**Hand-over after the visit: metal micro servo for crawler steering**

The customer makes steering parts for 1:16 radio-controlled crawler trucks and assembles them on its own line. It needs a metal micro servo of the "9 g" size (a size class, not a weight), because the plastic ones it buys strip their gears when a wheel hits a rock. Volume is 100,000 a year. The factory cost should be about €7.

**Performance**
- 180 degrees of travel for pulses of 500 to 2500 microseconds every 20 ms.
- Supply 4.8 to 6 V from the receiver, at most 5 W at 6 V.
- At 6 V: at least 0.2 N m at stall, and 60 degrees in 0.1 s unloaded.
- A steady link pull of 0.6 kg at the outer link point.
- A knock of 0.44 N m at the output, anywhere in the travel, without damage.
- Free play at the output of no more than 1.5 degrees.

**What it must fit**
- The truck's plate has a 23.4 x 12.6 mm cut-out and two 2 mm screws 28 mm apart. The servo drops in from above, lead first.
- There is 21 mm of depth below the plate's upper face and 18 mm of height above it, output arm included.
- The links have 1.8 mm pins and are set out for 11 and 14.9 mm from the output axis.
- The customer's spare arms have the 20-tooth, 4.9 mm micro servo spline.
- The lead is a three-core ribbon, 250 mm long, with a three-way plug of 2.54 mm pitch.

**Mass and surroundings**
- The complete servo may weigh up to 20 g.
- The trucks run outdoors over dust and wet grass, so splashes will reach it. The customer would like it to survive them.

Processes and suppliers are open.

# The design

Sizes are in millimetres. Heights are measured from the base.

**1. Two load cases**

In driving, the outer link pulls 0.6 kg: 5.9 N x 14.9 mm = 0.088 N m, held for good. In a knock, the output sees 0.44 N m, about twice what the motor can give. The motor is sized by the first case, the metal by the second.

**2. The cut-out sets the motor, and the motor sets the ratio**

A body 23 x 12.2 clears the cut-out. With walls of 0.9 beside the motor it leaves little over 10 inside, so the largest can is 10 across: a bought brushed motor, 10 x 8 x 12. I estimate 32,000 rpm unloaded and 1.3 mN m at 0.8 A. Lead and bridge drop the stall current to 6 V / 7.85 ohm = 0.76 A, which gives 1.24 mN m.

- Speed: 60 degrees in 0.1 s is 100 rpm, so the ratio may be 320 at most.
- Torque: 0.2 N m / (1.24 mN m x 0.64 efficiency) asks for 252 at least.

I choose 287. That gives 0.23 N m and 0.09 s.

The motor stands upright at one end, with the output at the other. Lying down, it would need a crown, bevel or worm mesh as its first stage.

**3. Four spur stages on two axes**

No wheel can be much over 10 across. Three stages would need 6.6:1 each. With an 8-tooth pinion that means 53 teeth on a 10 mm wheel, or module 0.19, too fine for the last mesh. Four stages allow coarser teeth toward the output:

| Stage | Teeth | Module |
|---|---|---|
| 1 | 9:47 | 0.2 |
| 2 | 11:49 | 0.2 |
| 3 | 10:38 | 0.25 |
| 4 | 8:26 | 0.35 |

The first and third compound gears run on a fixed 1.2 pin. The second runs on the output's own lower shaft, 6 away, so no third post is needed.

At the knock the last mesh carries 0.44 N m / 4.55 mm = 97 N. Over a 2.2 face at module 0.35, with a form factor near 3, that is about 380 MPa in the tooth root. Plastic fails there; case-hardened 16MnCr5, whose core yields at about 600, holds.

Each wheel and the next pinion are one piece. A hob could not run out beside the wheel, so the gears are metal injection moulded, and the bores are reamed before hardening.

**4. The last mesh rises into a turret**

The output gear needs its height above the other wheels. Raising the whole roof would add mass, so only a turret, 11.5 across, and a small boss, 4.8 across, stand up. The boss's pocket is 4.0, and the last pinion is 3.76 over its tips, which leaves 0.12 a side.

**5. One ball bearing and one bush**

A 5 x 9 x 2.5 ball bearing in the turret takes the horn's side load. A knock puts about 110 N on it in mid-travel and 140 N at a stop. The 5 x 8 x 2 size has a static rating of only some 120 N; this one has some 165 N. Below, a hardened 1.5 shaft pressed into the output gear runs in a bronze bush. A second ball bearing would turn more freely, but at some 110 rpm it earns little, and the €7 aim speaks against it.

The shaft's worst case is a knock through the inner link hole. The mesh puts 59 N on the bush and the link 28 N: 87 N x 2.55 mm / 0.331 mm³ = about 670 MPa. Soft steel would bend, so the shaft is hardened 100Cr6, which yields above 1,400.

**6. Sensing at the output, without slack**

A hollow-shaft potentiometer sits under the deck, with its rotor pressed on a flat of the same shaft. It reads the output itself, so gear play does not enter the reading. A magnetic sensor would not wear, but it costs more.

The controller covers 90 degrees each way. A lug on the output gear meets the ends of a slot in the turret 5 degrees further on. They touch on 0.95 mm², where a knock's 93 N makes about 100 MPa, against the casting's yield of about 160. A lug 1 high within the wheel's tips would find only 0.16 mm² outside the bearing's seat, about 600 MPa, so it stands 2.2 high and reaches 5.0 from the axis.

**7. A case in three storeys**

The middle case's deck carries motor, pin, bush and potentiometer, and keeps grease off the board. The top cover carries both the bearing and the ears, so the bearing's load goes straight to the truck's plate. A ring on the deck enters a bore in the top cover with 0.02 of play and lines up the two output journals.

Zinc would cast well, but the middle case alone is about 1.1 cm³: 2.9 g in aluminium, 7.2 g in zinc. That difference would break the 20 g limit, so the top cover and the middle case are aluminium A380. The bottom cover carries no bearing. In aluminium its 0.9 cm³ would weigh 2.5 g and take the servo to 21 g, so it is glass-filled nylon: 0.9 cm³ x 1.36 = 1.2 g.

At this volume and price the two metal parts are die-cast, and only the seats, gear chambers, locating ring, stop slot and screw holes are machined. The nylon cover is moulded, and drilled for the screws. The walls get 1 degree of draft. The turret's wall ends at about 0.6, too thin to fill well, so it is cast thick and milled out.

**8. Board and lead**

The board lies against the motor's end cap, parts down. The motor's tags and the potentiometer's legs are soldered straight into it, so there are no inner wires. The nylon floor below needs no insulating sheet.

The ribbon is gripped between two faces 1.0 apart, sloping 30 degrees; its cores are 1.2 thick. A notch in the base lets it turn down, so that the servo can drop through the plate.

**9. Splashes**

A shaft seal alone would not help, since the seams, the screw holes and the lead's slot are open too. Sealing them all would add parts and cost. I leave the servo unsealed and say so.

**Making**

- Top cover, middle case, horn: aluminium, die-cast, painted silver. The horn's spline is formed in the die.
- Bottom cover: glass-filled nylon, moulded in black.
- Output gear, three compound gears, motor pinion: metal injection moulded steel. The pinion stays soft for its press fit.
- Lower shaft: cut from wire, hardened, ground.
- Bush: phosphor bronze, turned.
- Board: FR4. Labels: die-cut polyester.
- Bought: motor, potentiometer, bearing, pin, screws, lead with plug.

**Assembly and service**

1. Press bush and pin into the deck. Fit the motor, with its pinion, from below.
2. Grease and stack the three compound gears, fastest first.
3. On the bench, press shaft and bearing on the output gear. Lower it in.
4. Slip on the top cover.
5. Push the potentiometer on from below. Solder the board, with its lead, in the open.
6. Fit the bottom cover and drive four M1.2 x 20 screws from below into the top cover.
7. Stick on the labels and push on the horn. Its M2 screw is packed loose with the two mounting screws; the user drives it once the horn is centred, and it draws the tapered spline tight.

For a gear change, the horn comes off, the four screws free the top cover, and the output gear pulls out of the potentiometer's rotor. The board stays soldered. Refitting pushes the shaft back into the rotor with only the potentiometer's glue and legs to resist, so it is to be tested.

**Check against the brief**

- Travel: the stops, at 95 each way, leave the 180 degrees free. The answer to the pulses, from 4.8 to 6 V, is to be tested with the controller's firmware.
- Stall torque and speed: 0.23 N m and 0.09 s by calculation; to be tested, since the motor's figures are estimates.
- Steady pull: to be tested. It needs 0.088 N m, and 0.3 A gives 0.090, almost no margin. The 0.3 A is itself an estimate: if the motor overheats, a stronger one is needed, or a ratio nearer 320.
- Power: 6 V x 0.76 A = 4.6 W; to be tested with the motor.
- Knock of 0.44 N m: to be tested. Teeth, shaft, bearing and stop hold by calculation. The bearing sees 140 N at most, against a static rating of some 165 N, and the stop about 100 MPa, against a yield of about 160. The last mesh puts about 100 N on the fixed pin, 1.8 from its upper seat and 5.2 from its lower: 100 N x 1.8 x 5.2 / 7.0 / 0.170 mm³ = about 790 MPa. Hardened steel bears that, but the test is to watch the pin too.
- Free play: the teeth give about 0.5 degrees (0.03 at 4.55 radius, plus the earlier stages). With bore play I expect about 1; to be tested.
- Mass: to be tested. With horn, case screws and horn screw the parts add up to 17.8 g, the lead to about 1.8 and the board's components to about 0.2: 19.8 g, which leaves almost no margin. The two loose mounting screws are not in that sum; with their 0.54 g it would be over the limit. Whether they count is an open question to the customer; if they do, about 0.4 g must come off the gears or castings.
- Cut-out: met, 23 x 12.4 over the labels, in 23.4 x 12.6. Plate screws: met, 2.7 holes 28 apart. Depth: met, 18.7 of 21. Height above the plate's face: met, 17.5 of 18, to the horn screw.
- Link holes, lead and plug: met; the holes are 1.9 for 1.8 pins, at 11 and 14.9, and the three-core lead is 250 long, with a three-way 2.54 plug.
- Spline: 20 teeth and 4.9 at its foot, but it tapers to about 4.75 at the end, so the fit of the customer's spare arms is to be tested.
- Splashes: missed. A cure takes a sealing ring at the output, whose friction would eat the steady pull's small margin, and sealant in every seam and opening. My question to the customer, to be answered before the dies are ordered: can the truck carry a splash guard round the servo instead, also below the plate, where the lead's slot and the screw holes open?
- Cost: not costed; parts and assembly have to be priced against the €7 before release. The single ball bearing, the potentiometer and the castings serve it.

There is no brake: without supply, only the friction of gears and motor holds the wheels.

design.py (build123d, millimetres) builds the pieces and their assembly, and ends with product, the parts list, where each made piece names the folder of its shop programs. Its other words: bodies: what moves as one, the first standing still; joins: how the copies of a body hold; joints: a tree, each at 0 in the pose drawn; couples: gears, screws, belts and cables; cables: drawn only; order: each copy with the way it comes from, and how far; show: about six seconds of the product at work; beside: lies by the product; yearly: how many are made in a year; spec: the ratings, loads, sizes and flows of such a product; drives: what moves each axis; tools: tool points with their payload; tolerances: datums, sizes and fits that matter, by piece. Part 1 of 2:

FILE: design.py
"""Metal micro servo, 9 g size: three-part case, four spur stages, potentiometer feedback."""
from collections import namedtuple
from math import acos, asin, atan2, cos, degrees, hypot, pi, radians, sin, sqrt, tan

from build123d import *


# ---------------------------------------------------------------- case
case_l, case_w = 23, 12.2  # at the lower seam; the walls lean in above and below it
draft_angle = 1
wall = 1.1
z_low_seam, z_high_seam, z_top = 9.6, 18.5, 24
corner_r, edge_r, seam_chamfer = 0.3, 0.2, 0.12
fit = 0.1  # play a side at cast lips, lugs and pockets
post_reach = 13.25  # x + y of the slanted faces of the screw posts
core_r, floor_r = 0.8, 0.5  # inside corners, upright and at the floors

# axes
x_output = 5.4
pin_centres = 6
motor_centres = 5.55
x_pin = x_output - pin_centres
x_motor = x_pin - motor_centres
travel = 90  # each way, for pulses of 500 to 2500 microseconds
overtravel = 5  # on to the hard stops

# top cover
ear_span, ear_w, ear_t, z_ear = 31.8, 11.5, 2.4, 18.7
ear_pitch, ear_hole_d, ear_slot_w = 28, 2.7, 1.4
turret_d, z_turret = 11.5, 30.3
boss_d, z_boss = 4.8, 28.7
pip_d, pip_h = 2.3, 0.8
turret_blend, boss_blend, pip_blend = 0.1, 0.4, 0.2  # radii at their feet; the turret's just stays on the roof
shaft_hole_d = 5.4
z_ceiling = z_top - wall
gear_gap = 0.15  # between tooth tips and the milled chambers
machining_stock, lead_in = 0.4, 0.3

# middle case
z_deck_under = z_high_seam - wall
lip_h, lug_h, lug_l = 0.5, 1.2, 1.3
z_lip, lip_gap = z_high_seam + lip_h, 8  # lip and register are open beside the first wheel
register_h, register_bore, register_stock = 1, 8.2, 0.3  # the milled ring that centres the top cover on the output axis
pin_boss_d, bush_boss_d, boss_drop, partition_h = 2.8, 5.2, 2.6, 4  # the pin's boss stays behind the partition, clear of the motor
pin_pad_d, pin_pad_h = 3, 0.2  # the first gear stands on it
tongue_w, z_tongue, tongue_r = 5.1, 3, 0.5
tongue_t = 1.35
x_tongue = case_l / 2 - tongue_t

# The lead is clamped between two parallel, sloping faces with round edges: a jaw behind the tongue, and a saddle in the bottom cover
core_d, clamp_gap, clamp_angle, clamp_r = 1.2, 1, 30, 0.5  # the gap squeezes the cores by a sixth
x_jaw, jaw_w, x_jaw_heel, x_saddle = 9, 4.1, 10.6, 7.8  # the jaw at the deck; its slope meets the tongue's end at the heel

# bottom cover
recess_r, recess_y = 1.8, 3.3
recess_motor_x, recess_motor_h = 8.7, 1
recess_lead_x, recess_lead_h = 8.5, 2.1
lead_slot_w, x_notch = 3.9, 9.8  # the base ramps up to this end, from the recesses on
x_cheek = x_tongue - fit - wall
motor_backing_gap = 0.25

# screws
screw_x, screw_y = 10.2, 4.8
case_screw_head_d, case_screw_head_h = 2.2, 0.8
case_screw_d, case_screw_pitch, case_screw_l, case_screw_thread_l = 1.2, 0.25, 20, 5  # M1.2
case_screw_hole_d, case_tap_depth, case_drill_depth = 1.35, 4, 4.6
horn_screw_d, horn_screw_pitch, horn_screw_l, horn_screw_head_d, horn_screw_head_h = 2, 0.4, 4, 4, 1.2  # M2
mount_screw_d, mount_screw_l, mount_point_l = 2, 8, 1.6
mount_flange_d, mount_flange_t, mount_head_d, mount_head_h = 5.4, 0.5, 3.6, 1
screw_rim_r, mount_neck_r = 0.2, 0.3

# label
label_l, label_h, label_t, z_label = 18.1, 13.2, 0.1, 10.3

# horn; its heights are taken from the hub's lower face
z_horn, horn_h, horn_parting = 31, 5.1, 3.1
hub_d, hub_foot_d, horn_tip_d = 7.8, 7.2, 4.6
horn_holes, horn_hole_d, horn_hole_chamfer = (11, 14.9), 1.9, 0.3
horn_under_hub, horn_under_tip = 2.6, 2.15
horn_top = ((4.6, horn_h), (10, 4.5), (17.4, 4.1))  # (radius, height) where the top face turns
scoop_corners = ((1, 4.6), (7.2, 1.4), (11.6, 3.4))  # (radius, distance from the arm's centre line) of the corners of the scoop on each side of the rib
scoop_r, scoop_floor, scoop_tilt, scoop_bevel = 3, 4.8, 4.5, 25  # its floor falls away from the axis
counterbore_d, counterbore_h, horn_screw_hole_d = 5.5, 1.1, 2.7
ejector_d, ejector_at, ejector_depth = 3.6, 6.9, 0.1
horn_draft, horn_under_draft, horn_edge, hub_blend = 2, 7, 0.25, 0.6

# ---------------------------------------------------------------- gear train, 287 : 1
Stage = namedtuple("Stage", "module pinion wheel wheel_shift")
# The wheels' shifts suit the centres, and keep their tips off the pinions' roots; the contact ratios are 1.3, and 1.2 in the last stage.
stage_1, stage_2, stage_3, stage_4 = Stage(0.2, 9, 47, -0.79), Stage(0.2, 11, 49, -0.55), Stage(0.25, 10, 38, -0.55), Stage(0.35, 8, 26, -0.41)
pressure_angle = 20
shift = 0.55  # of the pinions
tip_cut = 0.18  # modules taken off the pinions' tips
backlash = 0.015  # off each tooth: 0.03 a mesh
slip, press, bearing_press = 0.02, 0.01, 0.005  # play of running fits; interference of pin and horn; of the bearing's journal
pinion_press, shaft_press = 0.015, 0.02  # of the plain seats that carry torque: the motor's pinion; the sensor shaft in the output gear
pin_d, pin_l, pin_hole_depth = 1.2, 12, 2.5
z_pin = z_high_seam - pin_hole_depth
shaft_d, shaft_l, shaft_flat, shaft_flat_l = 1.5, 13.8, 0.5, 3.2  # the sensor shaft: the output's lower journal, and the second gear's axle
end_play, wheel_gap = 0.1, 0.3  # of each stack of gears; between wheels that overlap
# A compound gear is one piece: a wheel, with the next stage's pinion standing on it.
Compound_gear = namedtuple("Compound_gear", "driven driving x z length wheel_w bore_d")
gear_a = Compound_gear(stage_1, stage_2, x_pin, z_high_seam + pin_pad_h, 2.3, 0.8, pin_d + slip)
gear_b = Compound_gear(stage_2, stage_3, x_output, gear_a.z + gear_a.wheel_w + wheel_gap, 2.6, 0.9, shaft_d + slip)
gear_c = Compound_gear(stage_3, stage_4, x_pin, gear_a.z + gear_a.length, 4, 1.2, pin_d + slip)
motor_pinion_l, z_motor_pinion = 1.7, 18.6
rim_lead_in, core_stock = 0.15, 0.1  # the chamfer of a bore with a thin rim; a side, in the moulded bores
# The gears' bores are too small to grind, and are reamed before their thin case is hardened, which moves them by about 0.001

# deck bush: it takes the shaft's side load, and the output's downward thrust by way of the second gear
bush_seat_d, bush_press, bush_body_l, bush_bore_d = 3, 0.02, 2.8, shaft_d + 0.03  # the bore closes to the running fit as the bush is pressed in
bush_flange_d, bush_flange_t, flange_recess_d = 4.2, 0.4, 4.4
neck_d, neck_dip = 2.3, 0.3  # its neck dips into the second gear, and holds that in line until the shaft is in
z_bush = z_high_seam - bush_flange_t - bush_body_l
bush_l = gear_b.z + neck_dip - z_bush

# output gear
z_output = gear_b.z + gear_b.length + end_play
output_w, output_hub_d, output_web, output_rim_d = 2.2, 3.6, 1.2, 6.2
shoulder_d, finish_stock = 5.8, 0.1
spline_teeth, spline_d, spline_root_d, z_spline_end = 20, 4.9, 4.45, 33.7  # 20-tooth micro servo spline
spline_draw = 0.2  # the horn's socket is this much deeper, so that its screw draws the taper tight
socket_d, socket_depth = shaft_d - shaft_press, 3.2  # the sensor shaft is pressed in to the floor; the socket is left soft
socket_band = [-0.006, 0.01]  # every socket is gauged to it after hardening
z_shaft = z_output + socket_depth - shaft_l
output_tap_depth, output_drill_depth = 3.4, 4.2
stop_inner, stop_outer, stop_half_angle, stop_h = 3, 4.35, 4, 2.2  # the stop lug, to the centres of its corners; it meets the slot's ends outside the bearing's seat
stop_corner_d = 1.5  # the lug's corners match those that the cutter leaves in its slot

# ---------------------------------------------------------------- bought units
bearing_bore, bearing_d, bearing_w, z_bearing = 5, 9, 2.5, 27.1  # MR95
bearing_seat_d = bearing_d + 0.01  # H7: the top cover slips over the outer ring
bearing_inner_land, bearing_outer_land, bearing_relief = 6, 8, 0.1
z_spline = z_bearing + bearing_w + bearing_relief
motor_d, motor_flats, motor_l = 10, 8, 12  # M10 can
pilot_hole_d = 4  # reamed in the deck
pilot_d, motor_boss_h, motor_shaft_d, motor_shaft_l, motor_tail_d, motor_tail_h = pilot_hole_d - slip, 1, 1, 2.9, 3, 0.6
motor_tag_y, tag_w, tag_t, tag_l = 3, 1, 0.3, 1.4
pin_hole_d, pin_seat_d = pin_d - press, pin_d + slip
pot_l, pot_w, pot_h, pot_corner, z_pot = 7, 8, 4.5, 0.8, z_deck_under - boss_drop
pot_leg_y, pot_leg_pitch, pot_leg_w = -3.4, 2, 0.5
pot_rotor_d, pot_rotor_inset, pot_press = 3.2, 0.15, 0.03  # the plastic rotor floats endways in its body, and is a light press on the shaft and its flat
plug_l, plug_w, plug_t, plug_pitch, plug_key = 14, 7.8, 2.6, 2.54, 0.6  # three-way servo socket, 2.54 pitch
contact_w, contact_l, plug_pin_w = 1.6, 11.5, 0.7

# ---------------------------------------------------------------- board and lead
# The board lies against the motor's plastic end cap, its parts facing down, and is soldered to the motor's tags and the potentiometer's legs.
board_x0, board_x1, board_w, board_t, board_r = -7.5, 8.5, 9.2, 0.8, 0.8
z_board = z_deck_under - motor_l
board_notch_d, tag_hole_d, leg_hole_d = motor_tail_d + 3 * fit, 1.2, 0.8
tag_holes = [(x_motor, side * motor_tag_y) for side in (-1, 1)]  # on the board, which is turned over about x
leg_holes = [(x_output + k * pot_leg_pitch, -pot_leg_y) for k in (-1, 0, 1)]
lead_pad_x, lead_pad_pitch, lead_bend_r = 5.5, 1.4, 3 * core_d
# The 250 lead runs straight out and lies in a flat hank round its plug: (length, turn, roll of the ribbon at the end, height at the end)
on_edge = 1.5 * core_d
lead_run = [(11, 0, 0, on_edge), (14, 0, 90, on_edge), (36, 0, 90, on_edge), (30, -180, 90, on_edge), (37, 0, 90, on_edge), (27, -180, 90, on_edge),
            (37, 0, 90, on_edge), (24, -180, 90, on_edge), (10, -30, 45, on_edge), (10, 30, 0, plug_t / 2)]

UP = (Align.CENTER, Align.CENTER, Align.MIN)
DOWN = (Align.CENTER, Align.CENTER, Align.MAX)
slope, clamp_slope = tan(radians(draft_angle)), tan(radians(clamp_angle))
screw_spots = [(sx * screw_x, sy * screw_y) for sx in (-1, 1) for sy in (-1, 1)]
recesses = [(x, h, side) for x, h in ((-recess_motor_x, recess_motor_h), (recess_lead_x, recess_lead_h)) for side in (-1, 1)]


# ---------------------------------------------------------------- sketches and drafted extrusions
def lean(z):
    """How far the case's walls have come in at height z."""
    return abs(z - z_low_seam) * slope


def drafted(profile, z0, z1, angle=draft_angle):
    """The profile, standing at z0, extruded to z1 with its sides leaning in by the angle."""
    base = Plane((0, 0, z0), x_dir=(1, 0, 0), z_dir=(0, 0, 1 if z1 > z0 else -1))
    with BuildPart() as prism:
        extrude(profile.moved(Location((0, 0, z0))), amount=abs(z1 - z0), dir=base.z_dir)
        draft(prism.faces().filter_by(lambda face: abs(face.normal_at().Z) < 0.5), base, angle)
    return prism.part


def room(profile, z0, z1, angle=draft_angle):
    """A cored room: drafted, with a radius where its walls meet its floor at z1."""
    with BuildPart() as core:
        add(drafted(profile, z0, z1, angle))
        fillet(core.edges().filter_by_position(Axis.Z, z1 - 0.01, z1 + 0.01), floor_r)
    return core.part


def rectangle(x0, x1, y0, y1, radius=0):
    with BuildSketch() as sketch:
        with Locations(((x0 + x1) / 2, (y0 + y1) / 2)):
            Rectangle(abs(x1 - x0), abs(y1 - y0))
        if radius:
            fillet(sketch.vertices(), radius)
    return sketch.sketch


def circle(x, d):
    with BuildSketch() as sketch:
        with Locations((x, 0)):
            Circle(d / 2)
    return sketch.sketch


def mouth(d, size, way):
    """The lead-in of a bore d that starts at z = 0 and runs up (way 1) or down (way -1)."""
    return Cone(d / 2 + size, d / 2, size, rotation=(0 if way > 0 else 180, 0, 0), align=UP, mode=Mode.SUBTRACT)


def blend(r, radius, way=1):
    """The round that blends a post of radius r into the face z = 0, on which it stands (way 1) or from which it hangs (way -1)."""
    with BuildPart() as ring:
        with BuildSketch(Plane.XZ):
            with BuildLine():
                Polyline((r, way * radius), (0, way * radius), (0, -way * edge_r), (r + radius, -way * edge_r), (r + radius, 0))
                RadiusArc((r + radius, 0), (r, way * radius), way * radius)
            make_face()
        revolve(axis=Axis.Z)
    return ring.part


def upright(edges):
    return edges.filter_by(lambda edge: edge.geom_type == GeomType.LINE and abs(edge.tangent_at(0).Z) > 0.9)


def case_block(z0, z1, near_edge, far_edge):
    """One storey of the case, from its wide face at z0 to z1. Edges on a seam are chamfered, the others rounded."""
    x, y = case_l / 2 - lean(z0), case_w / 2 - lean(z0)
    with BuildPart() as block:
        add(drafted(rectangle(-x, x, -y, y), z0, z1))
        fillet(upright(block.edges()), corner_r)
        for z, kind in ((z0, near_edge), (z1, far_edge)):
            rim = block.edges().filter_by_position(Axis.Z, z - 0.01, z + 0.01)
            if kind == "seam":
                chamfer(rim, seam_chamfer)
            else:
                fillet(rim, edge_r)
    return block.part


def room_sketch(x0, x1, y, reach):
    """The inside of the case, its corners cut off for the screw posts."""
    with BuildSketch() as sketch:
        half = [(x1, reach - x1), (reach - y, y), (y - reach, y), (x0, reach + x0)]
        Polygon(*half, *[(u, -v) for u, v in reversed(half)], align=None)
        fillet(sketch.vertices(), core_r)
    return sketch.sketch


def gear_room_sketch(inset=0):
    """The mouth of the top cover; the middle case's lip enters it."""
    side = wall + lean(z_high_seam) + inset
    return room_sketch(side - case_l / 2, case_l / 2 - side, case_w / 2 - side, post_reach - 1.4 * inset)


def motor_room_sketch(x1):
    """The inside at the lower seam, from the motor's pocket to x1."""
    grown = fit + (z_deck_under - z_low_seam) * slope
    y, x0, r = case_w / 2 - wall, x_motor - motor_flats / 2 - grown, motor_d / 2 + grown - fit / 2  # half the play on the round, where the wall is thinnest
    with BuildSketch() as sketch:
        half = [(x1, post_reach - x1), (post_reach - y, y), (x_motor, y)]
        Polygon(*half, *[(u, -v) for u, v in reversed(half)], align=None)
        with Locations((x_motor, 0)):
            Circle(r)
        add(rectangle(-case_l, x0, -case_w, case_w), mode=Mode.SUBTRACT)
        fillet(sketch.vertices().filter_by(lambda corner: abs(corner.Y) > wall), core_r)
    return sketch.sketch


def tip_d(module, teeth, x):
    return module * (teeth + 2 + 2 * x - (2 * tip_cut if x > 0 else 0))


def pinion_tip_d(stage):
    return tip_d(stage.module, stage.pinion, shift)


def wheel_tip_d(stage):
    return tip_d(stage.module, stage.wheel, stage.wheel_shift)


def tooth_half_angle(module, teeth, x, r):
    """Half the angle that a tooth takes up at radius r, in radians."""
    alpha = radians(pressure_angle)
    at_r = acos(min(module * teeth / 2 * cos(alpha) / r, 1))
    return (pi / 2 + 2 * x * tan(alpha) - backlash / module) / teeth + tan(alpha) - alpha - tan(at_r) + at_r


def gear_sketch(module, teeth, x):
    """Involute teeth with profile shift x, one of them on +x; the roots are rounded within the tips' clearance."""
    tip, root, base = tip_d(module, teeth, x) / 2, module * (teeth / 2 - 1.25 + x), module * teeth / 2 * cos(radians(pressure_angle))
    foot, arcs = root + module / 4, 2 if x > 0 else 1
    roll_0, roll_1 = (sqrt(max(r * r - base * base, 0)) for r in (foot, tip))
    radii = [hypot(base, roll_0 + (roll_1 - roll_0) * k / (2 * arcs)) for k in range(2 * arcs + 1)]

    def flank(r, side, tooth=0):
        angle = 2 * pi * tooth / teeth + side * tooth_half_angle(module, teeth, x, r)
        return r * cos(angle), r * sin(angle)

    with BuildLine(mode=Mode.PRIVATE) as pitch:  # one tooth and the gap after it
        for side in (-1, 1):
            for arc in range(arcs):
                ThreePointArc(*[flank(r, side) for r in radii[2 * arc:2 * arc + 3]])
            if base > foot:
                Line(flank(foot, side), flank(base, side))
        RadiusArc(flank(tip, -1), flank(tip, 1), -tip)
        ThreePointArc(flank(foot, 1), flank(root, 0, 0.5), flank(foot, -1, 1))
    with BuildSketch() as sketch:
        make_face([edge.rotate(Axis.Z, 360 * k / teeth) for k in range(teeth) for edge in pitch.edges()])
    return sketch.sketch


def spline_sketch(z, grown=0):
    """The output spline's section at height z; it tapers toward its end."""
    less = (z - z_spline) * slope - grown
    corners = [(d / 2 - less, 2 * pi * (k + part) / spline_teeth) for k in range(spline_teeth) for d, part in ((spline_d, -0.1), (spline_d, 0.1), (spline_root_d, 0.42), (spline_root_d, 0.58))]
    with BuildSketch() as sketch:
        Polygon(*[(r * cos(a), r * sin(a)) for r, a in corners], align=None)
    return sketch.sketch


def flatted_sketch(d, flat):
    with BuildSketch() as sketch:
        Circle(d / 2)
        add(rectangle(flat, d, -d, d), mode=Mode.SUBTRACT)
    return sketch.sketch


def stop_sketch(half_angle):
    """A sector with round corners: the output gear's stop lug, or the slot in the turret that it sweeps."""
    with BuildSketch() as sketch:
        with BuildLine():
            inner, outer = (CenterArc((0, 0), r, -half_angle, 2 * half_angle) for r in (stop_inner, stop_outer))
            Line(inner @ 0, outer @ 0)
            Line(inner @ 1, outer @ 1)
        make_face()
        offset(amount=stop_corner_d / 2)
    return sketch.sketch


# ---------------------------------------------------------------- case
z_output_chamber = z_output + output_w + 2 * end_play
z_stop_slot, stop_slot_angle = z_output_chamber + stop_h, travel + overtravel + stop_half_angle
z_pinion_pocket = gear_c.z + gear_c.length + end_play
z_wheel_chamber = z_ceiling - 0.1
output_chamber_d = wheel_tip_d(stage_4) + 2 * gear_gap
wheel_chamber_d = wheel_tip_d(stage_3) + 2 * gear_gap
register_d = 10.3  # the second wheel's chamber, bored with the bearing's seat; the middle case's ring enters it
pinion_pocket_d = 4  # as wide as the small boss allows; the last pinion is sized to clear it
z_pin_seat = z_pin + pin_l + 0.3


def turret_cores():
    """The turret's inside as cast."""
    with BuildPart() as cores:
        add(drafted(circle(x_output, turret_d - 2 * wall), z_ceiling - 2 * floor_r, z_output_chamber - machining_stock, 3))
        add(drafted(circle(x_output, bearing_d - machining_stock), z_ceiling + 1, z_bearing + bearing_w - machining_stock, 3))
        add(drafted(circle(x_output, shaft_hole_d + 0.1), z_bearing + 1, z_turret, 2))
    return cores.part


def make_top_cover(machined=True):
    with BuildPart() as cover:
        add(case_block(z_high_seam, z_top, "seam", "round"))
        with BuildPart() as ears:
            add(drafted(rectangle(-ear_span / 2, ear_span / 2, -ear_w / 2, ear_w / 2), z_ear, z_ear + ear_t))
            fillet(upright(ears.edges()), corner_r)
            fillet(ears.edges().group_by(Axis.Z)[-1], edge_r)
            for side in (-1, 1):
                with BuildSketch(mode=Mode.PRIVATE) as keyhole:
                    add(circle(side * ear_pitch / 2, ear_hole_d))
                    add(rectangle(side * ear_pitch / 2, side * ear_span, -ear_slot_w / 2, ear_slot_w / 2))
                add(drafted(keyhole.sketch, z_ear, z_ear + ear_t, -2 * draft_angle), mode=Mode.SUBTRACT)
        for x, d, z0, z_foot, z1, angle, radius in ((x_output, turret_d, z_ceiling, z_top, z_turret, draft_angle, turret_blend), (x_pin, boss_d, z_ceiling, z_top, z_boss, draft_angle, boss_blend),
                                                    (x_pin, pip_d, z_boss, z_boss, z_boss + pip_h, 3, pip_blend)):
            with BuildPart() as tower:
                add(drafted(circle(x, d), z0, z1, angle))
                fillet(tower.edges().group_by(Axis.Z)[-1], edge_r)
            with Locations((x, 0, z_foot)):
                add(blend(d / 2 - (z_foot + radius - z0) * tan(radians(angle)) - 0.01, radius))
        add(room(gear_room_sketch(), z_high_seam, z_ceiling, 2 * draft_angle), mode=Mode.SUBTRACT)
        add(turret_cores(), mode=Mode.SUBTRACT)
        if machined:
            for x, d, z in ((x_output, register_d, z_wheel_chamber), (x_pin, wheel_chamber_d, z_wheel_chamber), (x_output, output_chamber_d, z_output_chamber),
                            (x_output, bearing_seat_d, z_bearing + bearing_w), (x_output, bearing_outer_land, z_spline),
                            (x_pin, pinion_pocket_d, z_pinion_pocket), (x_pin, pin_seat_d, z_pin_seat)):
                with Locations((x, 0, z_high_seam)):
                    Cylinder(d / 2, z - z_high_seam, align=UP, mode=Mode.SUBTRACT)
            for x, d, z in ((x_output, bearing_seat_d, z_output_chamber), (x_pin, pin_seat_d, z_pinion_pocket)):
                with Locations((x, 0, z)):
                    mouth(d, lead_in, 1)
            extrude(stop_sketch(stop_slot_angle).moved(Location((x_output, 0, z_high_seam))), amount=z_stop_slot - z_high_seam, dir=(0, 0, 1), mode=Mode.SUBTRACT)  # open below, for the lug to enter
            with Locations(*[(x, y, z_high_seam) for x, y in screw_spots]):
                Cylinder(case_screw_d / 2, case_tap_depth, align=UP, mode=Mode.SUBTRACT)
                Cylinder((case_screw_d - case_screw_pitch) / 2, case_drill_depth, align=UP, mode=Mode.SUBTRACT)
    return cover.part


def clamp_z(x, below=0):
    """The height at x of the jaw's sloping face, or of a plane that far below it."""
    return z_tongue + (x_jaw_heel - x) * clamp_slope - below / cos(radians(clamp_angle))


def tongue_solid():
    """The tongue that reaches down the bottom cover's end wall and closes the lead's slot, with the clamp's jaw behind it."""
    x_tip = x_jaw + (z_deck_under - clamp_z(x_jaw)) * slope
    with BuildPart() as tongue:
        add(drafted(rectangle(x_tongue, case_l / 2, -tongue_w / 2, tongue_w / 2), z_low_seam, z_tongue))
        fillet(tongue.edges().filter_by(Axis.X).group_by(Axis.Z)[0], tongue_r)
        add(drafted(rectangle(x_tongue, case_l / 2, -tongue_w / 2, tongue_w / 2), z_low_seam, z_low_seam + 2 * seam_chamfer))
        add(drafted(rectangle(x_jaw - wall, x_jaw_heel + 2 * fit, -jaw_w / 2, jaw_w / 2), z_deck_under, z_tongue))
        with BuildSketch(Plane.XZ):
            Polygon((x_jaw, z_deck_under), (x_tip, clamp_z(x_tip)), (x_jaw_heel, z_tongue), (case_l / 2 - lean(z_tongue), z_tongue), (case_l / 2, z_low_seam), (case_l / 2, z_deck_under), align=None)
            fillet(vertices().filter_by(lambda corner: corner.Y < z_low_seam - 1), clamp_r)
        extrude(amount=case_w, both=True, mode=Mode.INTERSECT)
    return tongue.part


def register_ring(machined):
    """The ring on the deck that the top cover's bored chamber fits."""
    with BuildPart() as ring:
        if machined:
            with Locations((x_output, 0, z_high_seam)):
                Cylinder((register_d - slip) / 2, register_h, align=UP)
            chamfer(ring.edges().group_by(Axis.Z)[-1], lead_in)
        else:
            add(drafted(circle(x_output, register_d + 2 * register_stock), z_high_seam, z_high_seam + register_h, 3))
        add(drafted(circle(x_output, register_bore), z_high_seam, z_high_seam + register_h, -5), mode=Mode.SUBTRACT)
        add(drafted(rectangle(-case_l, x_pin + lip_gap / 2, -case_w, case_w), z_high_seam, z_high_seam + register_h, -5), mode=Mode.SUBTRACT)
    return ring.part


def make_middle_case(machined=True):
    x_partition, y_rib = x_motor + motor_flats / 2 + fit, pot_w / 2 + fit
    x_lug = post_reach - case_w / 2 + wall - lug_l
    with BuildPart() as case:
        add(case_block(z_low_seam, z_high_seam, "seam", "seam"))
        with BuildPart(mode=Mode.SUBTRACT):
            add(room(motor_room_sketch(x_tongue), z_low_seam, z_deck_under))
            # the partition, and the bosses of pin and bush, under the deck
            add(drafted(rectangle(x_partition, x_partition + wall + 2 * partition_h * slope, -case_w, case_w), z_deck_under, z_deck_under - partition_h), mode=Mode.SUBTRACT)
            for x, d in ((x_pin, pin_boss_d), (x_output, bush_boss_d)):
                add(drafted(circle(x, d), z_deck_under, z_pot, 3), mode=Mode.SUBTRACT)
            # two ribs key the potentiometer
            for side in (-1, 1):
                add(drafted(rectangle(x_lug, case_l, side * y_rib, side * case_w), z_deck_under, z_low_seam, draft_angle / 2), mode=Mode.SUBTRACT)
        add(tongue_solid())
        add(drafted(circle(x_motor, pilot_hole_d - 2 * lead_in), z_deck_under, z_high_seam, 3), mode=Mode.SUBTRACT)
        with Locations((x_motor, 0, z_deck_under)):  # the pilot's hole is cored, with a lead-in that the reamer leaves
            mouth(pilot_hole_d - 3 * lead_in, 2.5 * lead_in, 1)
        # the ribs run on as lugs into the bottom cover
        with BuildSketch(mode=Mode.PRIVATE) as lugs:
            add(room_sketch(-x_cheek, x_cheek - fit, case_w / 2 - wall - fit, post_reach - 1.4 * fit))
            add(rectangle(-case_l, x_lug + 0.1, -case_w, case_w), mode=Mode.SUBTRACT)
            add(rectangle(0, case_l, -y_rib - 0.1, y_rib + 0.1), mode=Mode.SUBTRACT)
        for lug in lugs.faces():
            add(drafted(lug, z_low_seam, z_low_seam - lug_h))
        with BuildPart():  # the lip round the motor's end
            add(drafted(gear_room_sketch(fit), z_high_seam, z_lip, 3))
            inside = fit + wall + lean(z_high_seam) + wall
            add(drafted(room_sketch(inside - case_l / 2, case_l / 2 - inside, case_w / 2 - inside, post_reach - 1.5 * wall), z_high_seam, z_lip, -5), mode=Mode.SUBTRACT)
            add(drafted(rectangle(x_pin - lip_gap / 2, case_l, -case_w, case_w), z_high_seam, z_lip, -5), mode=Mode.SUBTRACT)
        add(register_ring(machined))
        add(drafted(circle(x_pin, pin_pad_d), z_high_seam, gear_a.z, 10))
        if machined:
            for x, d, z in ((x_motor, pilot_hole_d, z_deck_under), (x_output, bush_seat_d, z_pot), (x_output, flange_recess_d, z_high_seam - bush_flange_t), (x_pin, pin_hole_d, z_pin)):
                with Locations((x, 0, z)):
                    Cylinder(d / 2, gear_a.z - z, align=UP, mode=Mode.SUBTRACT)
            for x, d, z in ((x_output, bush_seat_d, z_high_seam - bush_flange_t), (x_pin, pin_hole_d, gear_a.z)):
                with Locations((x, 0, z)):
                    mouth(d, lead_in, -1)
            with Locations(*[(x, y, z_low_seam) for x, y in screw_spots]):
                Cylinder(case_screw_hole_d / 2, z_high_seam - z_low_seam, align=UP, mode=Mode.SUBTRACT)
    return case.part


def make_deck_bush():
    with BuildPart() as bush:
        Cylinder((bush_seat_d + bush_press) / 2, bush_body_l, align=UP)
        chamfer(bush.edges().group_by(Axis.Z)[0], lead_in)
        with Locations((0, 0, bush_body_l)):
            Cylinder(bush_flange_d / 2, bush_flange_t, align=UP)
        Cylinder(neck_d / 2, bush_l, align=UP)
        Cylinder(bush_bore_d / 2, bush_l, align=UP, mode=Mode.SUBTRACT)
    return bush.part


def recess_sketch(x, side, grown=0):
    """A corner recess for a screw head; grown, the pad that covers it inside."""
    way = 1 if x > 0 else -1
    return rectangle(x - way * grown, way * case_l, side * (recess_y - grown), side * case_w, recess_r + grown)


def saddle_solid():
    """The clamp's lower face, across the bottom cover."""
    x0, x1 = x_saddle + clamp_z(x_saddle, clamp_gap) * slope, x_notch - clamp_z(x_notch, clamp_gap) * slope
    with BuildPart() as saddle:
        with BuildSketch(Plane.XZ):
            Polygon((x_saddle, 0), (x_notch, 0), (x1, clamp_z(x1, clamp_gap)), (x0, clamp_z(x0, clamp_gap)), align=None)
            fillet(vertices().filter_by(lambda corner: corner.Y > wall), clamp_r)
        extrude(amount=recess_y, both=True)
    return saddle.part


def lead_slot():
    """The opening in the end wall: the tongue's recess, the slot behind it, and the notch in the base."""
    half, x_far = tongue_w / 2 + fit, case_l / 2 + wall
    with BuildPart() as slot:
        with BuildSketch(Plane.YZ):
            side = [(half - lean(z_tongue), z_tongue - fit), (half, z_low_seam), (half + 2 * tongue_r, z_low_seam), (half + 2 * tongue_r, z_low_seam + wall)]
            Polygon(*side, *[(-y, z) for y, z in reversed(side)], align=None)
            fillet([v for v in vertices() if abs(abs(v.X) - half) < 0.001], tongue_r)
        extrude(amount=x_far)
        add(drafted(rectangle(x_tongue - fit - slope * wall, case_l, -case_w, case_w), z_low_seam + wall, 0), mode=Mode.INTERSECT)
        with BuildPart():
            half = lead_slot_w / 2 + z_low_seam * slope / 2
            add(drafted(rectangle(recess_lead_x - 2 * wall, x_far, -half, half), z_low_seam, 0, draft_angle / 2))
            add(saddle_solid(), mode=Mode.SUBTRACT)
            add(drafted(rectangle(0, recess_lead_x, -case_w, case_w), 0, wall), mode=Mode.SUBTRACT)
    return slot.part


def make_bottom_cover(machined=True):
    with BuildPart() as cover:
        add(case_block(z_low_seam, 0, "seam", "round"))
        with BuildPart(mode=Mode.SUBTRACT):
            add(room(motor_room_sketch(x_cheek), z_low_seam, wall))
            for x, h, side in recesses:  # pads over the recesses; those under the motor back it up
                add(drafted(recess_sketch(x, side, wall), wall, h + wall if x > 0 else z_deck_under - motor_l - motor_backing_gap, 3), mode=Mode.SUBTRACT)
            add(saddle_solid(), mode=Mode.SUBTRACT)
        add(lead_slot(), mode=Mode.SUBTRACT)
        with BuildSketch(Plane.XZ):  # the ramp under the lead's end
            Polygon((recess_lead_x, 0), (case_l / 2, 0), (case_l / 2, recess_lead_h), align=None)
        extrude(amount=case_w, both=True, mode=Mode.SUBTRACT)
        for x, h, side in recesses:
            add(drafted(recess_sketch(x, side), 0, h, 3), mode=Mode.SUBTRACT)
        if machined:
            with Locations(*screw_spots):
                Cylinder(case_screw_hole_d / 2, z_low_seam, align=UP, mode=Mode.SUBTRACT)
    return cover.part


def make_label():
    with BuildPart() as label:
        Box(label_l, label_h, label_t, align=UP)
    return label.part


# ---------------------------------------------------------------- horn
def horn_plan_sketch():
    reach, big, small = horn_holes[-1], hub_d / 2, horn_tip_d / 2
    a = asin((big - small) / reach)
    with BuildSketch() as sketch:
        with BuildLine():
            hub, tip = (-big * sin(a), big * cos(a)), (-reach - small * sin(a), small * cos(a))
            ThreePointArc(hub, (big, 0), (hub[0], -hub[1]))
            ThreePointArc(tip, (-reach - small, 0), (tip[0], -tip[1]))
            Line(hub, tip)
            Line((hub[0], -hub[1]), (tip[0], -tip[1]))
        make_face()
    return sketch.sketch


def horn_heights(radius):
    """The arm's lower and upper face at that radius, beyond the ramp."""
    (r1, z1), (r2, z2) = horn_top[1:]
    return horn_under_hub + (horn_under_tip - horn_under_hub) * radius / r2, z1 + (z2 - z1) * (radius - r1) / (r2 - r1)


def make_horn():
    (r0, z0), (r1, z1), (r2, z2) = horn_top
    with BuildPart() as horn:
        add(drafted(horn_plan_sketch(), horn_parting, horn_h + 1, horn_draft))
        with BuildSketch(Plane.XZ):  # the top falls from the hub to the arm in a smooth ramp
            with BuildLine():
                Spline((-r0, z0), (-r1, z1), tangents=((-1, 0), (r1 - r2, z2 - z1)))
                Polyline((-r1, z1), (-r2, z2), (-r2, 0), (hub_d, 0), (hub_d, z0), (-r0, z0))
            make_face()
        extrude(amount=hub_d, both=True, mode=Mode.INTERSECT)
        fillet(horn.edges().filter_by(lambda e: e.bounding_box().min.Z > z2 - 0.1 and abs(e.tangent_at(0.5).Y) < 0.99 or e.bounding_box().min.Z > z2 - 0.1 and e.geom_type != GeomType.LINE), horn_edge)
        with BuildPart() as lower:
            add(drafted(horn_plan_sketch(), horn_parting, 1, horn_under_draft))
            with BuildSketch(Plane.XZ):
                Polygon((-r2, horn_under_tip), (hub_d, horn_heights(-hub_d)[0]), (hub_d, horn_h), (-r2, horn_h), align=None)
            extrude(amount=hub_d, both=True, mode=Mode.INTERSECT)
        with BuildPart() as hub:
            Cone(hub_foot_d / 2, hub_d / 2, horn_parting, align=UP)
            fillet(hub.edges().group_by(Axis.Z)[0], 2 * horn_edge)
        with BuildPart():  # the hub blends into the arm's underside
            z_under = horn_heights(hub_d / 2)[0] + fit
            with Locations((0, 0, z_under)):
                add(blend(hub_foot_d / 2 + (hub_d - hub_foot_d) / 2 * (z_under - hub_blend) / horn_parting - 0.01, hub_blend, -1))
            add(drafted(horn_plan_sketch(), horn_parting - fit, 1, horn_under_draft + 1), mode=Mode.INTERSECT)
        for side in (-1, 1):
            with BuildSketch(mode=Mode.PRIVATE) as scoop:
                Polygon(*[(-r, side * y) for r, y in scoop_corners], align=None)
                fillet(scoop.vertices().sort_by(Axis.X)[1], scoop_r)
            with Locations(Location((0, 0, scoop_floor), (0, -scoop_tilt, 0))):
                add(drafted(scoop.sketch, 0, 1, -scoop_bevel), mode=Mode.SUBTRACT)
        add(drafted(circle(0, counterbore_d), horn_h, horn_h - counterbore_h, 5), mode=Mode.SUBTRACT)
        fillet(horn.edges().filter_by(GeomType.CIRCLE).filter_by(lambda edge: abs(edge.radius - counterbore_d / 2) < 0.01), horn_edge)
        add(drafted(circle(0, horn_screw_hole_d), horn_h - counterbore_h, z_spline_end - z_horn, -3), mode=Mode.SUBTRACT)
        loft([spline_sketch(z, -press / 2).moved(Location((0, 0, z - z_horn))).face() for z in (z_horn, z_spline_end + spline_draw)], ruled=True, mode=Mode.SUBTRACT)
        mouth(spline_root_d - fit, lead_in + fit, 1)
        for radius in horn_holes:
            under, top = horn_heights(radius)
            with BuildSketch(Plane.XZ):
                r, c = horn_hole_d / 2, horn_hole_chamfer
                wide = r + (top - horn_parting) * tan(radians(horn_draft))
                Polygon(*[(u - radius, z) for u, z in ((0, under - c), (wide + 1.5 * c, under - c), (wide, under + c / 2), (r, horn_parting), (wide, top - c), (wide + 2 * c, top + c), (0, top + c))], align=None)
            revolve(axis=Axis((-radius, 0, 0), (0, 0, 1)), mode=Mode.SUBTRACT)
        add(drafted(circle(-ejector_at, ejector_d), 1, horn_heights(ejector_at)[0] + ejector_depth, 3), mode=Mode.SUBTRACT)
    return horn.part


# ---------------------------------------------------------------- gears
def make_output_gear(machined=True):
    stock = 0 if machined else finish_stock
    top = z_spline_end - z_output
    with BuildPart() as gear:
        extrude(gear_sketch(stage_4.module, stage_4.wheel, stage_4.wheel_shift), amount=output_w, dir=(0, 0, 1))
        with BuildPart(mode=Mode.SUBTRACT):  # cored out to a web
            add(drafted(circle(0, output_rim_d), 0, output_w - output_web, 3))
            add(drafted(circle(0, output_hub_d), 0, output_w - output_web, -3), mode=Mode.SUBTRACT)
        with BuildSketch(Plane.XY.offset(output_w)):
            add(stop_sketch(stop_half_angle))
            Circle(stop_outer + stop_corner_d / 2 - fit, mode=Mode.INTERSECT)  # clear of the slot's outer wall
        extrude(amount=stop_h)
        with Locations((0, 0, output_w)):
            Cylinder(shoulder_d / 2, z_bearing - z_output - output_w, align=UP)
        with Locations((0, 0, z_bearing - z_output)):
            Cylinder((bearing_bore + bearing_press) / 2 + stock, z_spline - z_bearing, align=UP)
        loft([spline_sketch(z).moved(Location((0, 0, z - z_output))).face() for z in (z_spline, z_spline_end)], ruled=True)
        if machined:
            Cylinder(socket_d / 2, socket_depth, align=UP, mode=Mode.SUBTRACT)
            mouth(socket_d, rim_lead_in, 1)
            with Locations((0, 0, top)):
                Cylinder(horn_screw_d / 2, output_tap_depth, align=DOWN, mode=Mode.SUBTRACT)
                Cylinder((horn_screw_d - horn_screw_pitch) / 2, output_drill_depth, align=DOWN, mode=Mode.SUBTRACT)
        else:
            add(drafted(circle(0, socket_d - 2 * core_stock), 0, output_w), mode=Mode.SUBTRACT)
    return gear.part


def make_sensor_shaft():
    with BuildPart() as shaft:
        Cylinder(shaft_d / 2, shaft_l, align=UP)
        chamfer(shaft.edges().filter_by(GeomType.CIRCLE), lead_in)
        extrude(rectangle(shaft_flat, shaft_d, -shaft_d, shaft_d), amount=shaft_flat_l, dir=(0, 0, 1), mode=Mode.SUBTRACT)
    return shaft.part


def pinion_solid(stage, length):
    """A pinion, its teeth chamfered at the end over which the wheel comes into mesh."""
    with BuildPart() as pinion:
        Cylinder(pinion_tip_d(stage) / 2 + slip, length, align=UP)
        chamfer(pinion.edges().group_by(Axis.Z)[-1], lead_in)
        extrude(gear_sketch(stage.module, stage.pinion, shift), amount=length, dir=(0, 0, 1), mode=Mode.INTERSECT)
    return pinion.part


def compound_gear(gear, machined):
    with BuildPart() as body:
        extrude(gear_sketch(gear.driven.module, gear.driven.wheel, gear.driven.wheel_shift), amount=gear.wheel_w, dir=(0, 0, 1))
        add(pinion_solid(gear.driving, gear.length))
        if gear is gear_b:  # it stands on the bush's neck, and its shaft comes from above
            Cone(neck_d / 2 + fit / 2 + lead_in, neck_d / 2 + fit / 2, neck_dip, align=UP, mode=Mode.SUBTRACT)
            with Locations((0, 0, gear.length)):
                mouth(gear.bore_d - 2 * core_stock, rim_lead_in + core_stock, -1)
        elif machined:
            mouth(gear.bore_d, lead_in, 1)
        if machined:
            Cylinder(gear.bore_d / 2, gear.length, align=UP, mode=Mode.SUBTRACT)
        else:
            add(drafted(circle(0, gear.bore_d - 2 * core_stock), gear.length, gear.wheel_w), mode=Mode.SUBTRACT)
    return body.part


def make_first_wheel(machined=True):
    return compound_gear(gear_a, machined)


def make_second_wheel(machined=True):
    return compound_gear(gear_b, machined)


def make_third_wheel(machined=True):
    return compound_gear(gear_c, machined)


def make_motor_pinion(machined=True):
    with BuildPart() as pinion:
        add(pinion_solid(stage_1, motor_pinion_l))
        if machined:
            Cylinder((motor_shaft_d - pinion_press) / 2, motor_pinion_l, align=UP, mode=Mode.SUBTRACT)
            mouth(motor_shaft_d - pinion_press, rim_lead_in, 1)
    return pinion.part


# ---------------------------------------------------------------- board
def make_control_board():
    with BuildPart() as board:
        with BuildSketch():
            add(rectangle(board_x0, board_x1, -board_w / 2, board_w / 2, board_r))
            with Locations((x_motor - board_notch_d / 2, 0)):  # the notch round the motor's rear bearing
                SlotCenterToCenter(board_notch_d, board_notch_d, mode=Mode.SUBTRACT)
            for holes, d in ((tag_holes, tag_hole_d), (leg_holes, leg_hole_d)):
                with Locations(*holes):
                    Circle(d / 2, mode=Mode.SUBTRACT)
        extrude(amount=board_t)
    return board.part


# ---------------------------------------------------------------- bought parts
def ring(outside, inside, height, edge=0):
    with BuildPart() as part:
        with BuildSketch():
            Circle(outside / 2)
            Circle(inside / 2, mode=Mode.SUBTRACT)
        extrude(amount=height)
        if edge:
            chamfer(part.edges().filter_by(GeomType.CIRCLE), edge)
    return part.part


def make_bearing_outer_ring():
    with BuildPart() as outer:
        add(ring(bearing_d, bearing_outer_land, bearing_w, 0.1))
        with Locations((0, 0, 0.3)):
            add(ring(bearing_outer_land, bearing_inner_land + bearing_relief, bearing_w - 0.6))
    return outer.part


def make_bearing_inner_ring():
    return ring(bearing_inner_land, bearing_bore, bearing_w, 0.1)


def make_centre_pin():
    with BuildPart() as pin:
        Cylinder(pin_d / 2, pin_l, align=UP)
        chamfer(pin.edges().filter_by(GeomType.CIRCLE), rim_lead_in)
    return pin.part


def make_motor():  # its front face is z = 0
    with BuildPart() as motor:
        with BuildSketch():
            Circle(motor_d / 2)
            Rectangle(motor_flats, motor_d + 1, mode=Mode.INTERSECT)
        extrude(amount=-motor_l)
        fillet(motor.edges().filter_by(Plane.XY), floor_r)
        Cylinder(pilot_d / 2, motor_boss_h, align=UP)
        chamfer(motor.edges().group_by(Axis.Z)[-1], 0.15)
        with Locations((0, 0, -motor_l)):
            Cylinder(motor_tail_d / 2, motor_tail_h, align=DOWN)
            with GridLocations(0, 2 * motor_tag_y, 1, 2):
                Box(tag_w, tag_t, tag_l, align=DOWN)
        with Locations((0, 0, motor_boss_h)):
            Cylinder(motor_shaft_d / 2 + slip, motor_boss_h + motor_l, align=DOWN, mode=Mode.SUBTRACT)
    return motor.part


def make_motor_shaft():
    with BuildPart() as shaft:
        with Locations((0, 0, -motor_l)):
            Cylinder(motor_shaft_d / 2, motor_l + motor_shaft_l, align=UP)
        chamfer(shaft.edges().group_by(Axis.Z)[-1], 0.1)
    return shaft.part


def make_potentiometer():  # its front face is z = 0
    with BuildPart() as pot:
        Box(pot_l, pot_w, pot_h, align=DOWN)
        chamfer(pot.edges().filter_by(Axis.Z), pot_corner)
        with Locations((0, pot_leg_y, -pot_h)):
            with GridLocations(pot_leg_pitch, 0, 3, 1):
                Box(pot_leg_w, tag_t, z_pot - pot_h - z_board + tag_l, align=DOWN)
        Cylinder(pot_rotor_d / 2 + slip, pot_h, align=DOWN, mode=Mode.SUBTRACT)
    return pot.part


def make_potentiometer_rotor():
    with BuildPart() as rotor:
        with BuildSketch(Plane.XY.offset(-pot_rotor_inset)):
            Circle(pot_rotor_d / 2)
            add(flatted_sketch(shaft_d - pot_press, shaft_flat - pot_press / 2), mode=Mode.SUBTRACT)
        extrude(amount=2 * pot_rotor_inset - pot_h)
        with Locations((0, 0, -pot_rotor_inset)):
            mouth(shaft_d - 2 * lead_in, 2 * lead_in, -1)
    return rotor.part


def cross_recess(width, depth, z):
    with BuildPart() as recess:
        with Locations((0, 0, z - depth)):
            Cone(width / 6, width / 2, depth, align=UP)
        with BuildSketch():
            Rectangle(2 * width, width / 4)
            Rectangle(width / 4, 2 * width)
        extrude(amount=z, mode=Mode.INTERSECT)
    return recess.part


def pan_head_screw(d, length, head_d, head_h):
    with BuildPart() as screw:
        Cylinder(head_d / 2, head_h, align=UP)
        fillet(screw.edges().group_by(Axis.Z)[-1], 0.6 * head_h)
        fillet(screw.edges().group_by(Axis.Z)[0], screw_rim_r * head_h)
        Cylinder(d / 2, length, align=DOWN)
        chamfer(screw.edges().group_by(Axis.Z)[0], d / 10)
        add(cross_recess(0.58 * head_d, 0.75 * head_h, head_h), mode=Mode.SUBTRACT)
    return screw.part


def make_case_screw():
    return pan_head_screw(case_screw_d, case_screw_l, case_screw_head_d, case_screw_head_h)


def make_horn_screw():
    return pan_head_screw(horn_screw_d, horn_screw_l, horn_screw_head_d, horn_screw_head_h)

def make_mounting_screw():
    with BuildPart() as screw:
        with Locations((0, 0, mount_flange_t)):
            Cylinder(mount_head_d / 2, mount_head_h, align=UP)
        fillet(screw.edges().group_by(Axis.Z)[-1], 0.8 * mount_head_h)
        with BuildPart() as flange:
            Cylinder(mount_flange_d / 2, mount_flange_t, align=UP)
            fillet(flange.edges().filter_by(GeomType.CIRCLE), screw_rim_r)
        add(blend(mount_screw_d / 2, mount_neck_r, -1))
        Cylinder(mount_screw_d / 2, mount_screw_l - mount_point_l, align=DOWN)
        with Locations((0, 0, -mount_screw_l)):
            Cone(0.1, mount_screw_d / 2, mount_point_l, align=UP)
        add(cross_recess(0.58 * mount_head_d, mount_head_h, mount_flange_t + mount_head_h), mode=Mode.SUBTRACT)
    return screw.part


def make_plug_housing():  # the lead enters at x = 0
    front = (Align.MIN, Align.CENTER, Align.CENTER)
    with BuildPart() as housing:
        Box(plug_l, plug_w, plug_t, align=front)
        chamfer(housing.edges().filter_by(Axis.X).group_by(Axis.Z)[0], plug_key)
        with Locations((0, 0, plug_t / 2 - 0.2)):
            Box(plug_l / 3, plug_w + 0.6, 1, align=front)  # the grip
        with GridLocations(0, plug_pitch, 1, 3):
            Box(plug_l - 1, contact_w, contact_w, align=front, mode=Mode.SUBTRACT)
            Box(plug_l, plug_pin_w + 0.3, plug_pin_w + 0.3, align=front, mode=Mode.SUBTRACT)
            with Locations((plug_l / 2, 0, plug_t / 2)):
                Box(3.5, contact_w - 0.2, plug_t / 2, align=front, mode=Mode.SUBTRACT)  # latch windows
    return housing.part


def make_plug_contact():
    front = (Align.MIN, Align.CENTER, Align.CENTER)
    with BuildPart() as contact:
        Box(contact_l, contact_w, contact_w, align=front)
        Box(2, core_d + 0.1, core_d + 0.1, align=front, mode=Mode.SUBTRACT)  # crimp barrel
        with Locations((contact_l / 2, 0, 0)):
            Box(contact_l / 2, plug_pin_w, plug_pin_w, align=front, mode=Mode.SUBTRACT)  # takes a 0.64 square pin
    return contact.part


# ---------------------------------------------------------------- placing
def meshed(angle, teeth, other_teeth, toward):
    """The angle of a gear that lies in the direction toward from one at that angle, with their teeth in mesh."""
    return toward + 180 + 180 / other_teeth - (angle - toward) * teeth / other_teeth


turn_c = meshed(0, stage_4.wheel, stage_4.pinion, 180)
turn_b = meshed(turn_c, stage_3.wheel, stage_3.pinion, 0)
turn_a = meshed(turn_b, stage_2.wheel, stage_2.pinion, 180)
turn_motor = meshed(turn_a, stage_1.wheel, stage_1.pinion, 180)


def clamp_stations():
    """Place and slope of the ribbon's middle, from level under the board, down through the clamp, to level again outside: (x, z, angle)."""
    run, drop = lead_bend_r * sin(radians(clamp_angle)), lead_bend_r * (1 - cos(radians(clamp_angle)))
    z_pad = z_board - board_t - core_d / 2
    x_in = x_jaw_heel - (z_pad - drop - clamp_z(x_jaw_heel, clamp_gap / 2)) / clamp_slope
    z_out = clamp_z(x_notch, clamp_gap / 2)
    return [(x_in - run, z_pad, 0), (x_in, z_pad - drop, -clamp_angle), (x_notch, z_out, -clamp_angle), (x_notch + run, z_out - drop, 0)]


def lead_stations():
    """Place, heading and roll of the ribbon's middle core, from the case to the plug."""
    (x, z, _), y, heading, roll = clamp_stations()[-1], 0, 0, 0
    stations = [(x, y, z, heading, roll)]
    for length, turn, end_roll, end_z in lead_run:
        steps = max(round(abs(turn) / 45), 1 if roll == end_roll else 3)
        bend, twist, rise = radians(turn) / steps, radians(end_roll - degrees(roll)) / steps, (end_z - z) / steps
        chord = length / steps * (sin(bend / 2) / (bend / 2) if turn else 1)
        for _ in range(steps):
            x, y = x + chord * cos(heading + bend / 2), y + chord * sin(heading + bend / 2)
            heading, roll, z = heading + bend, roll + twist, z + rise
            stations.append((x, y, z, heading, roll))
    return stations


plug_fan = 5  # the cores part over this length to the plug's pitch
*_, (lead_x, lead_y, _, lead_heading, _) = lead_stations()
plug_place = Location((lead_x, lead_y, plug_t / 2), (0, 0, degrees(lead_heading))) * Location((plug_fan, 0, 0))
mount_screws_x, mount_screws_y = (42, 49), 14.6
mount_screw_tilt = degrees(atan2((mount_flange_d - mount_screw_d) / 2, mount_screw_l - mount_point_l + screw_rim_r))
z_mount_screw = (mount_flange_d / 2 - screw_rim_r) * cos(radians(mount_screw_tilt)) + screw_rim_r * (1 - sin(radians(mount_screw_tilt)))
mount_screw_places = [Location((x, mount_screws_y, z_mount_screw), (0, 0, -90)) * Rotation(0, mount_screw_tilt - 90, 0) for x in mount_screws_x]

if __name__ == "__main__":
    label, case_screw, contact, mounting_screw = make_label(), make_case_screw(), make_plug_contact(), make_mounting_screw()
    assembly = Compound(children=[
        Location((0, 0, 0)) * make_bottom_cover(),  # Bottom cover-1
        Location((0, 0, 0)) * make_middle_case(),  # Middle case-1
        Location((0, 0, 0)) * make_top_cover(),  # Top cover-1
        *[Location((x, y, recess_lead_h if x > 0 else recess_motor_h), (180, 0, 0)) * case_screw for x, y in screw_spots],  # Case screw
        *[Location((0, side * case_w / 2, z_label), (-side * 90, 0, 0)) * label for side in (-1, 1)],  # Label
        Location((0, 0, z_board), (180, 0, 0)) * make_control_board(),  # Control board-1
        Location((x_motor, 0, z_deck_under)) * make_motor(),  # Motor-1
        Location((x_motor, 0, z_deck_under)) * make_motor_shaft(),  # Motor shaft-1
        Location((x_motor, 0, z_motor_pinion), (0, 0, turn_motor)) * make_motor_pinion(),  # Motor pinion-1
        Location((x_output, 0, z_pot)) * make_potentiometer(),  # Potentiometer-1
        Location((x_output, 0, z_pot)) * make_potentiometer_rotor(),  # Potentiometer rotor-1
        Location((x_output, 0, z_bush)) * make_deck_bush(),  # Deck bush-1
        Location((x_output, 0, z_shaft)) * make_sensor_shaft(),  # Sensor shaft-1
        Location((x_pin, 0, z_pin)) * make_centre_pin(),  # Centre pin-1
        Location((gear_a.x, 0, gear_a.z), (0, 0, turn_a)) * make_first_wheel(),  # First wheel-1
        Location((gear_b.x, 0, gear_b.z), (0, 0, turn_b)) * make_second_wheel(),  # Second wheel-1
        Location((gear_c.x, 0, gear_c.z), (0, 0, turn_c)) * make_third_wheel(),  # Third wheel-1
        Location((x_output, 0, z_output)) * make_output_gear(),  # Output gear-1
        Location((x_output, 0, z_bearing)) * make_bearing_outer_ring(),  # Bearing outer ring-1
        Location((x_output, 0, z_bearing)) * make_bearing_inner_ring(),  # Bearing inner ring-1
        Location((x_output, 0, z_horn)) * make_horn(),  # Horn-1
        Location((x_output, 0, z_horn + horn_h - counterbore_h)) * make_horn_screw(),  # Horn screw-1
        plug_place * make_plug_housing(),  # Plug housing-1
        *[plug_place * Location((plug_l - 1 - contact_l, k * plug_pitch, 0)) * contact for k in (-1, 0, 1)],  # Plug contact
        *[place * mounting_screw for place in mount_screw_places],  # Mounting screw
    ])


# ---------------------------------------------------------------- lead
def lead_core(k, finish):
    """Core k of the ribbon (-1, 0, 1), from its pad through the clamp and round the hank to its contact."""
    out, stations = k * core_d, lead_stations()
    spots = [Vector(x - out * cos(roll) * sin(heading), y + out * cos(roll) * cos(heading), z + out * sin(roll)) for x, y, z, heading, roll in stations]
    climbs = [0, *[(c.Z - a.Z) / (c - a).length if (b.Z - a.Z) * (c.Z - b.Z) > 0 else 0 for a, b, c in zip(spots, spots[1:], spots[2:])], 0]
    points = [((lead_pad_x, k * lead_pad_pitch, clamp_stations()[0][1]), (1, 0, 0))]
    points += [((x, out, z), (cos(radians(angle)), 0, sin(radians(angle)))) for x, z, angle in clamp_stations()[:-1]]
    points += [(tuple(spot), (cos(heading), sin(heading), climb)) for spot, (*_, heading, _), climb in zip(spots, stations, climbs)]
    crimp = plug_place * Location((plug_l - contact_l, k * plug_pitch, 0))
    points.append((tuple(crimp.position), points[-1][1]))
    return {"d": core_d, "finish": finish, "through": [["case", list(at), list(way)] for at, way in points]}


# ---------------------------------------------------------------- ratings at 6 V
ratios = [stage.wheel / stage.pinion for stage in (stage_1, stage_2, stage_3, stage_4)]
ratio = ratios[0] * ratios[1] * ratios[2] * ratios[3]
volts, motor_ohms, feed_ohms = 6, 7.5, 0.35  # the winding; bridge and lead
motor_stall, motor_rpm, steady_amps = 0.0013, 32000, 0.3  # N m at 0.8 A; unloaded; for good (0.7 W in the winding); estimates for a motor of this size
efficiency = 0.64  # greased teeth and posts, at a friction of 0.12
torque_per_amp = motor_stall * motor_ohms / volts * ratio * efficiency
stall_torque = round(torque_per_amp * volts / (motor_ohms + feed_ohms), 2)  # 0.23 N m at 0.76 A; unloaded it turns 60 degrees in 0.09 s (0.11 s at 4.8 V)
rated_torque = round(torque_per_amp * steady_amps, 2)  # 0.09 N m
proof_torque = 0.44

MOTOR = "brushed DC motor M10, 10 x 8 x 12, iron core, 6 V, 32000 rpm, stall 0.8 A and 1.3 mN m"
POT = "hollow-shaft servo potentiometer 5k linear, 8 mm, 220 deg, push-on D bore 1.5, long tinned legs"
BEARING = "ball bearing MR95, 5 x 9 x 2.5"
PLUG = "servo lead 250 long with 3-way plug, 2.54 pitch, 6 V 3 A"
GEAR_STEEL = "case-hardening steel 16MnCr5"
SILVER = "#b9bdc6 satin aluminium"  # silver metallic paint on the casting
Z = [0, 0, 1]
ABOVE, BELOW = [0, 0, 1], [0, 0, -1]


def copies(name, count):
    return [f"{name}-{k + 1}" for k in range(count)]


def male_thread(d, pitch, start, end):
    return [{"male": True, "d": d, "pitch": pitch, "from": [0, 0, -start], "to": [0, 0, -end]}]


product = {
    "name": "Metal micro servo, 9 g size",
    "yearly": 100000,
    "pieces": {
        "Top cover": {"folder": "top_cover", "material": "aluminium A380", "finish": SILVER,
                      "threads": [{"male": False, "d": case_screw_d, "pitch": case_screw_pitch, "from": [x, y, z_high_seam], "to": [x, y, z_high_seam + case_tap_depth]} for x, y in screw_spots]},
        "Middle case": {"folder": "middle_case", "material": "aluminium A380", "finish": SILVER},
        "Bottom cover": {"folder": "bottom_cover", "material": "PA6-GF30", "finish": "black plastic"},
        "Horn": {"folder": "horn", "material": "aluminium A380", "finish": SILVER},
        "Output gear": {"folder": "output_gear", "material": GEAR_STEEL, "finish": "blackened steel"},
        "Motor pinion": {"folder": "motor_pinion", "material": GEAR_STEEL, "finish": "steel"},
        "First wheel": {"folder": "first_wheel", "material": GEAR_STEEL, "finish": "steel"},
        "Second wheel": {"folder": "second_wheel", "material": GEAR_STEEL, "finish": "steel"},
        "Third wheel": {"folder": "third_wheel", "material": GEAR_STEEL, "finish": "steel"},
        "Sensor shaft": {"folder": "sensor_shaft", "material": "bearing steel 100Cr6", "finish": "steel"},
        "Deck bush": {"folder": "deck_bush", "material": "phosphor bronze", "finish": "bronze"},
        "Control board": {"folder": "control_board", "material": "FR4", "finish": "green"},
        "Label": {"folder": "label", "material": "PET", "finish": "black plastic"},
        "Motor": {"bought": MOTOR, "material": "steel", "finish": "zinc steel", "grams": 3.1},
        "Motor shaft": {"bought": MOTOR, "material": "steel", "finish": "steel", "grams": 0.09},
        "Potentiometer": {"bought": POT, "material": "PBT-GF30", "finish": "green plastic", "grams": 0.45},
        "Potentiometer rotor": {"bought": POT, "material": "acetal (POM)", "finish": "white plastic", "grams": 0.04},
        "Bearing outer ring": {"bought": BEARING, "material": "bearing steel 100Cr6", "finish": "steel", "grams": 0.38},
        "Bearing inner ring": {"bought": BEARING, "material": "bearing steel 100Cr6", "finish": "steel", "grams": 0.1},
        "Centre pin": {"bought": "hardened and ground steel pin 1.2 x 12", "material": "bearing steel 100Cr6", "finish": "steel", "grams": 0.1},
        "Case screw": {"bought": "precision pan head screw M1.2 x 20, cross recess", "material": "steel", "finish": "blackened steel", "grams": 0.19,
                       "threads": male_thread(case_screw_d, case_screw_pitch, case_screw_l - case_screw_thread_l, case_screw_l)},
        "Horn screw": {"bought": "low pan head screw M2 x 4, cross recess", "material": "steel", "finish": "nickel", "grams": 0.17,
                       "threads": male_thread(horn_screw_d, horn_screw_pitch, 0, horn_screw_l)},
        "Mounting screw": {"bought": "flanged pan head tapping screw 2 x 8", "material": "steel", "finish": "nickel", "grams": 0.27},
        "Plug housing": {"bought": PLUG, "material": "PA6", "finish": "black plastic", "grams": 0.2},
        "Plug contact": {"bought": PLUG, "material": "phosphor bronze", "finish": "gold", "grams": 0.05},
    },
    "bodies": {
        "case": ["Bottom cover-1", "Middle case-1", "Top cover-1"],
        "output": ["Output gear-1", "Bearing inner ring-1", "Sensor shaft-1", "Potentiometer rotor-1", "Horn-1", "Horn screw-1"],
        "third gear": ["Third wheel-1"],
        "second gear": ["Second wheel-1"],
        "first gear": ["First wheel-1"],
        "rotor": ["Motor shaft-1", "Motor pinion-1"],
    },
    "joins": [
        ["Motor-1", "Middle case-1", "glue"], ["Potentiometer-1", "Middle case-1", "glue"],  # a dab each; their flats take the torque
        ["Centre pin-1", "Middle case-1", "press"], ["Deck bush-1", "Middle case-1", "press"], ["Motor pinion-1", "Motor shaft-1", "press"],
        ["Sensor shaft-1", "Output gear-1", "press"], ["Bearing inner ring-1", "Output gear-1", "press"], ["Horn-1", "Output gear-1", "press"],
        ["Potentiometer rotor-1", "Sensor shaft-1", "press"],
        ["Control board-1", "Motor-1", "solder"], ["Control board-1", "Potentiometer-1", "solder"],
        *[[label, part, "glue"] for label in copies("Label", 2) for part in ("Middle case-1", "Bottom cover-1")],
    ],
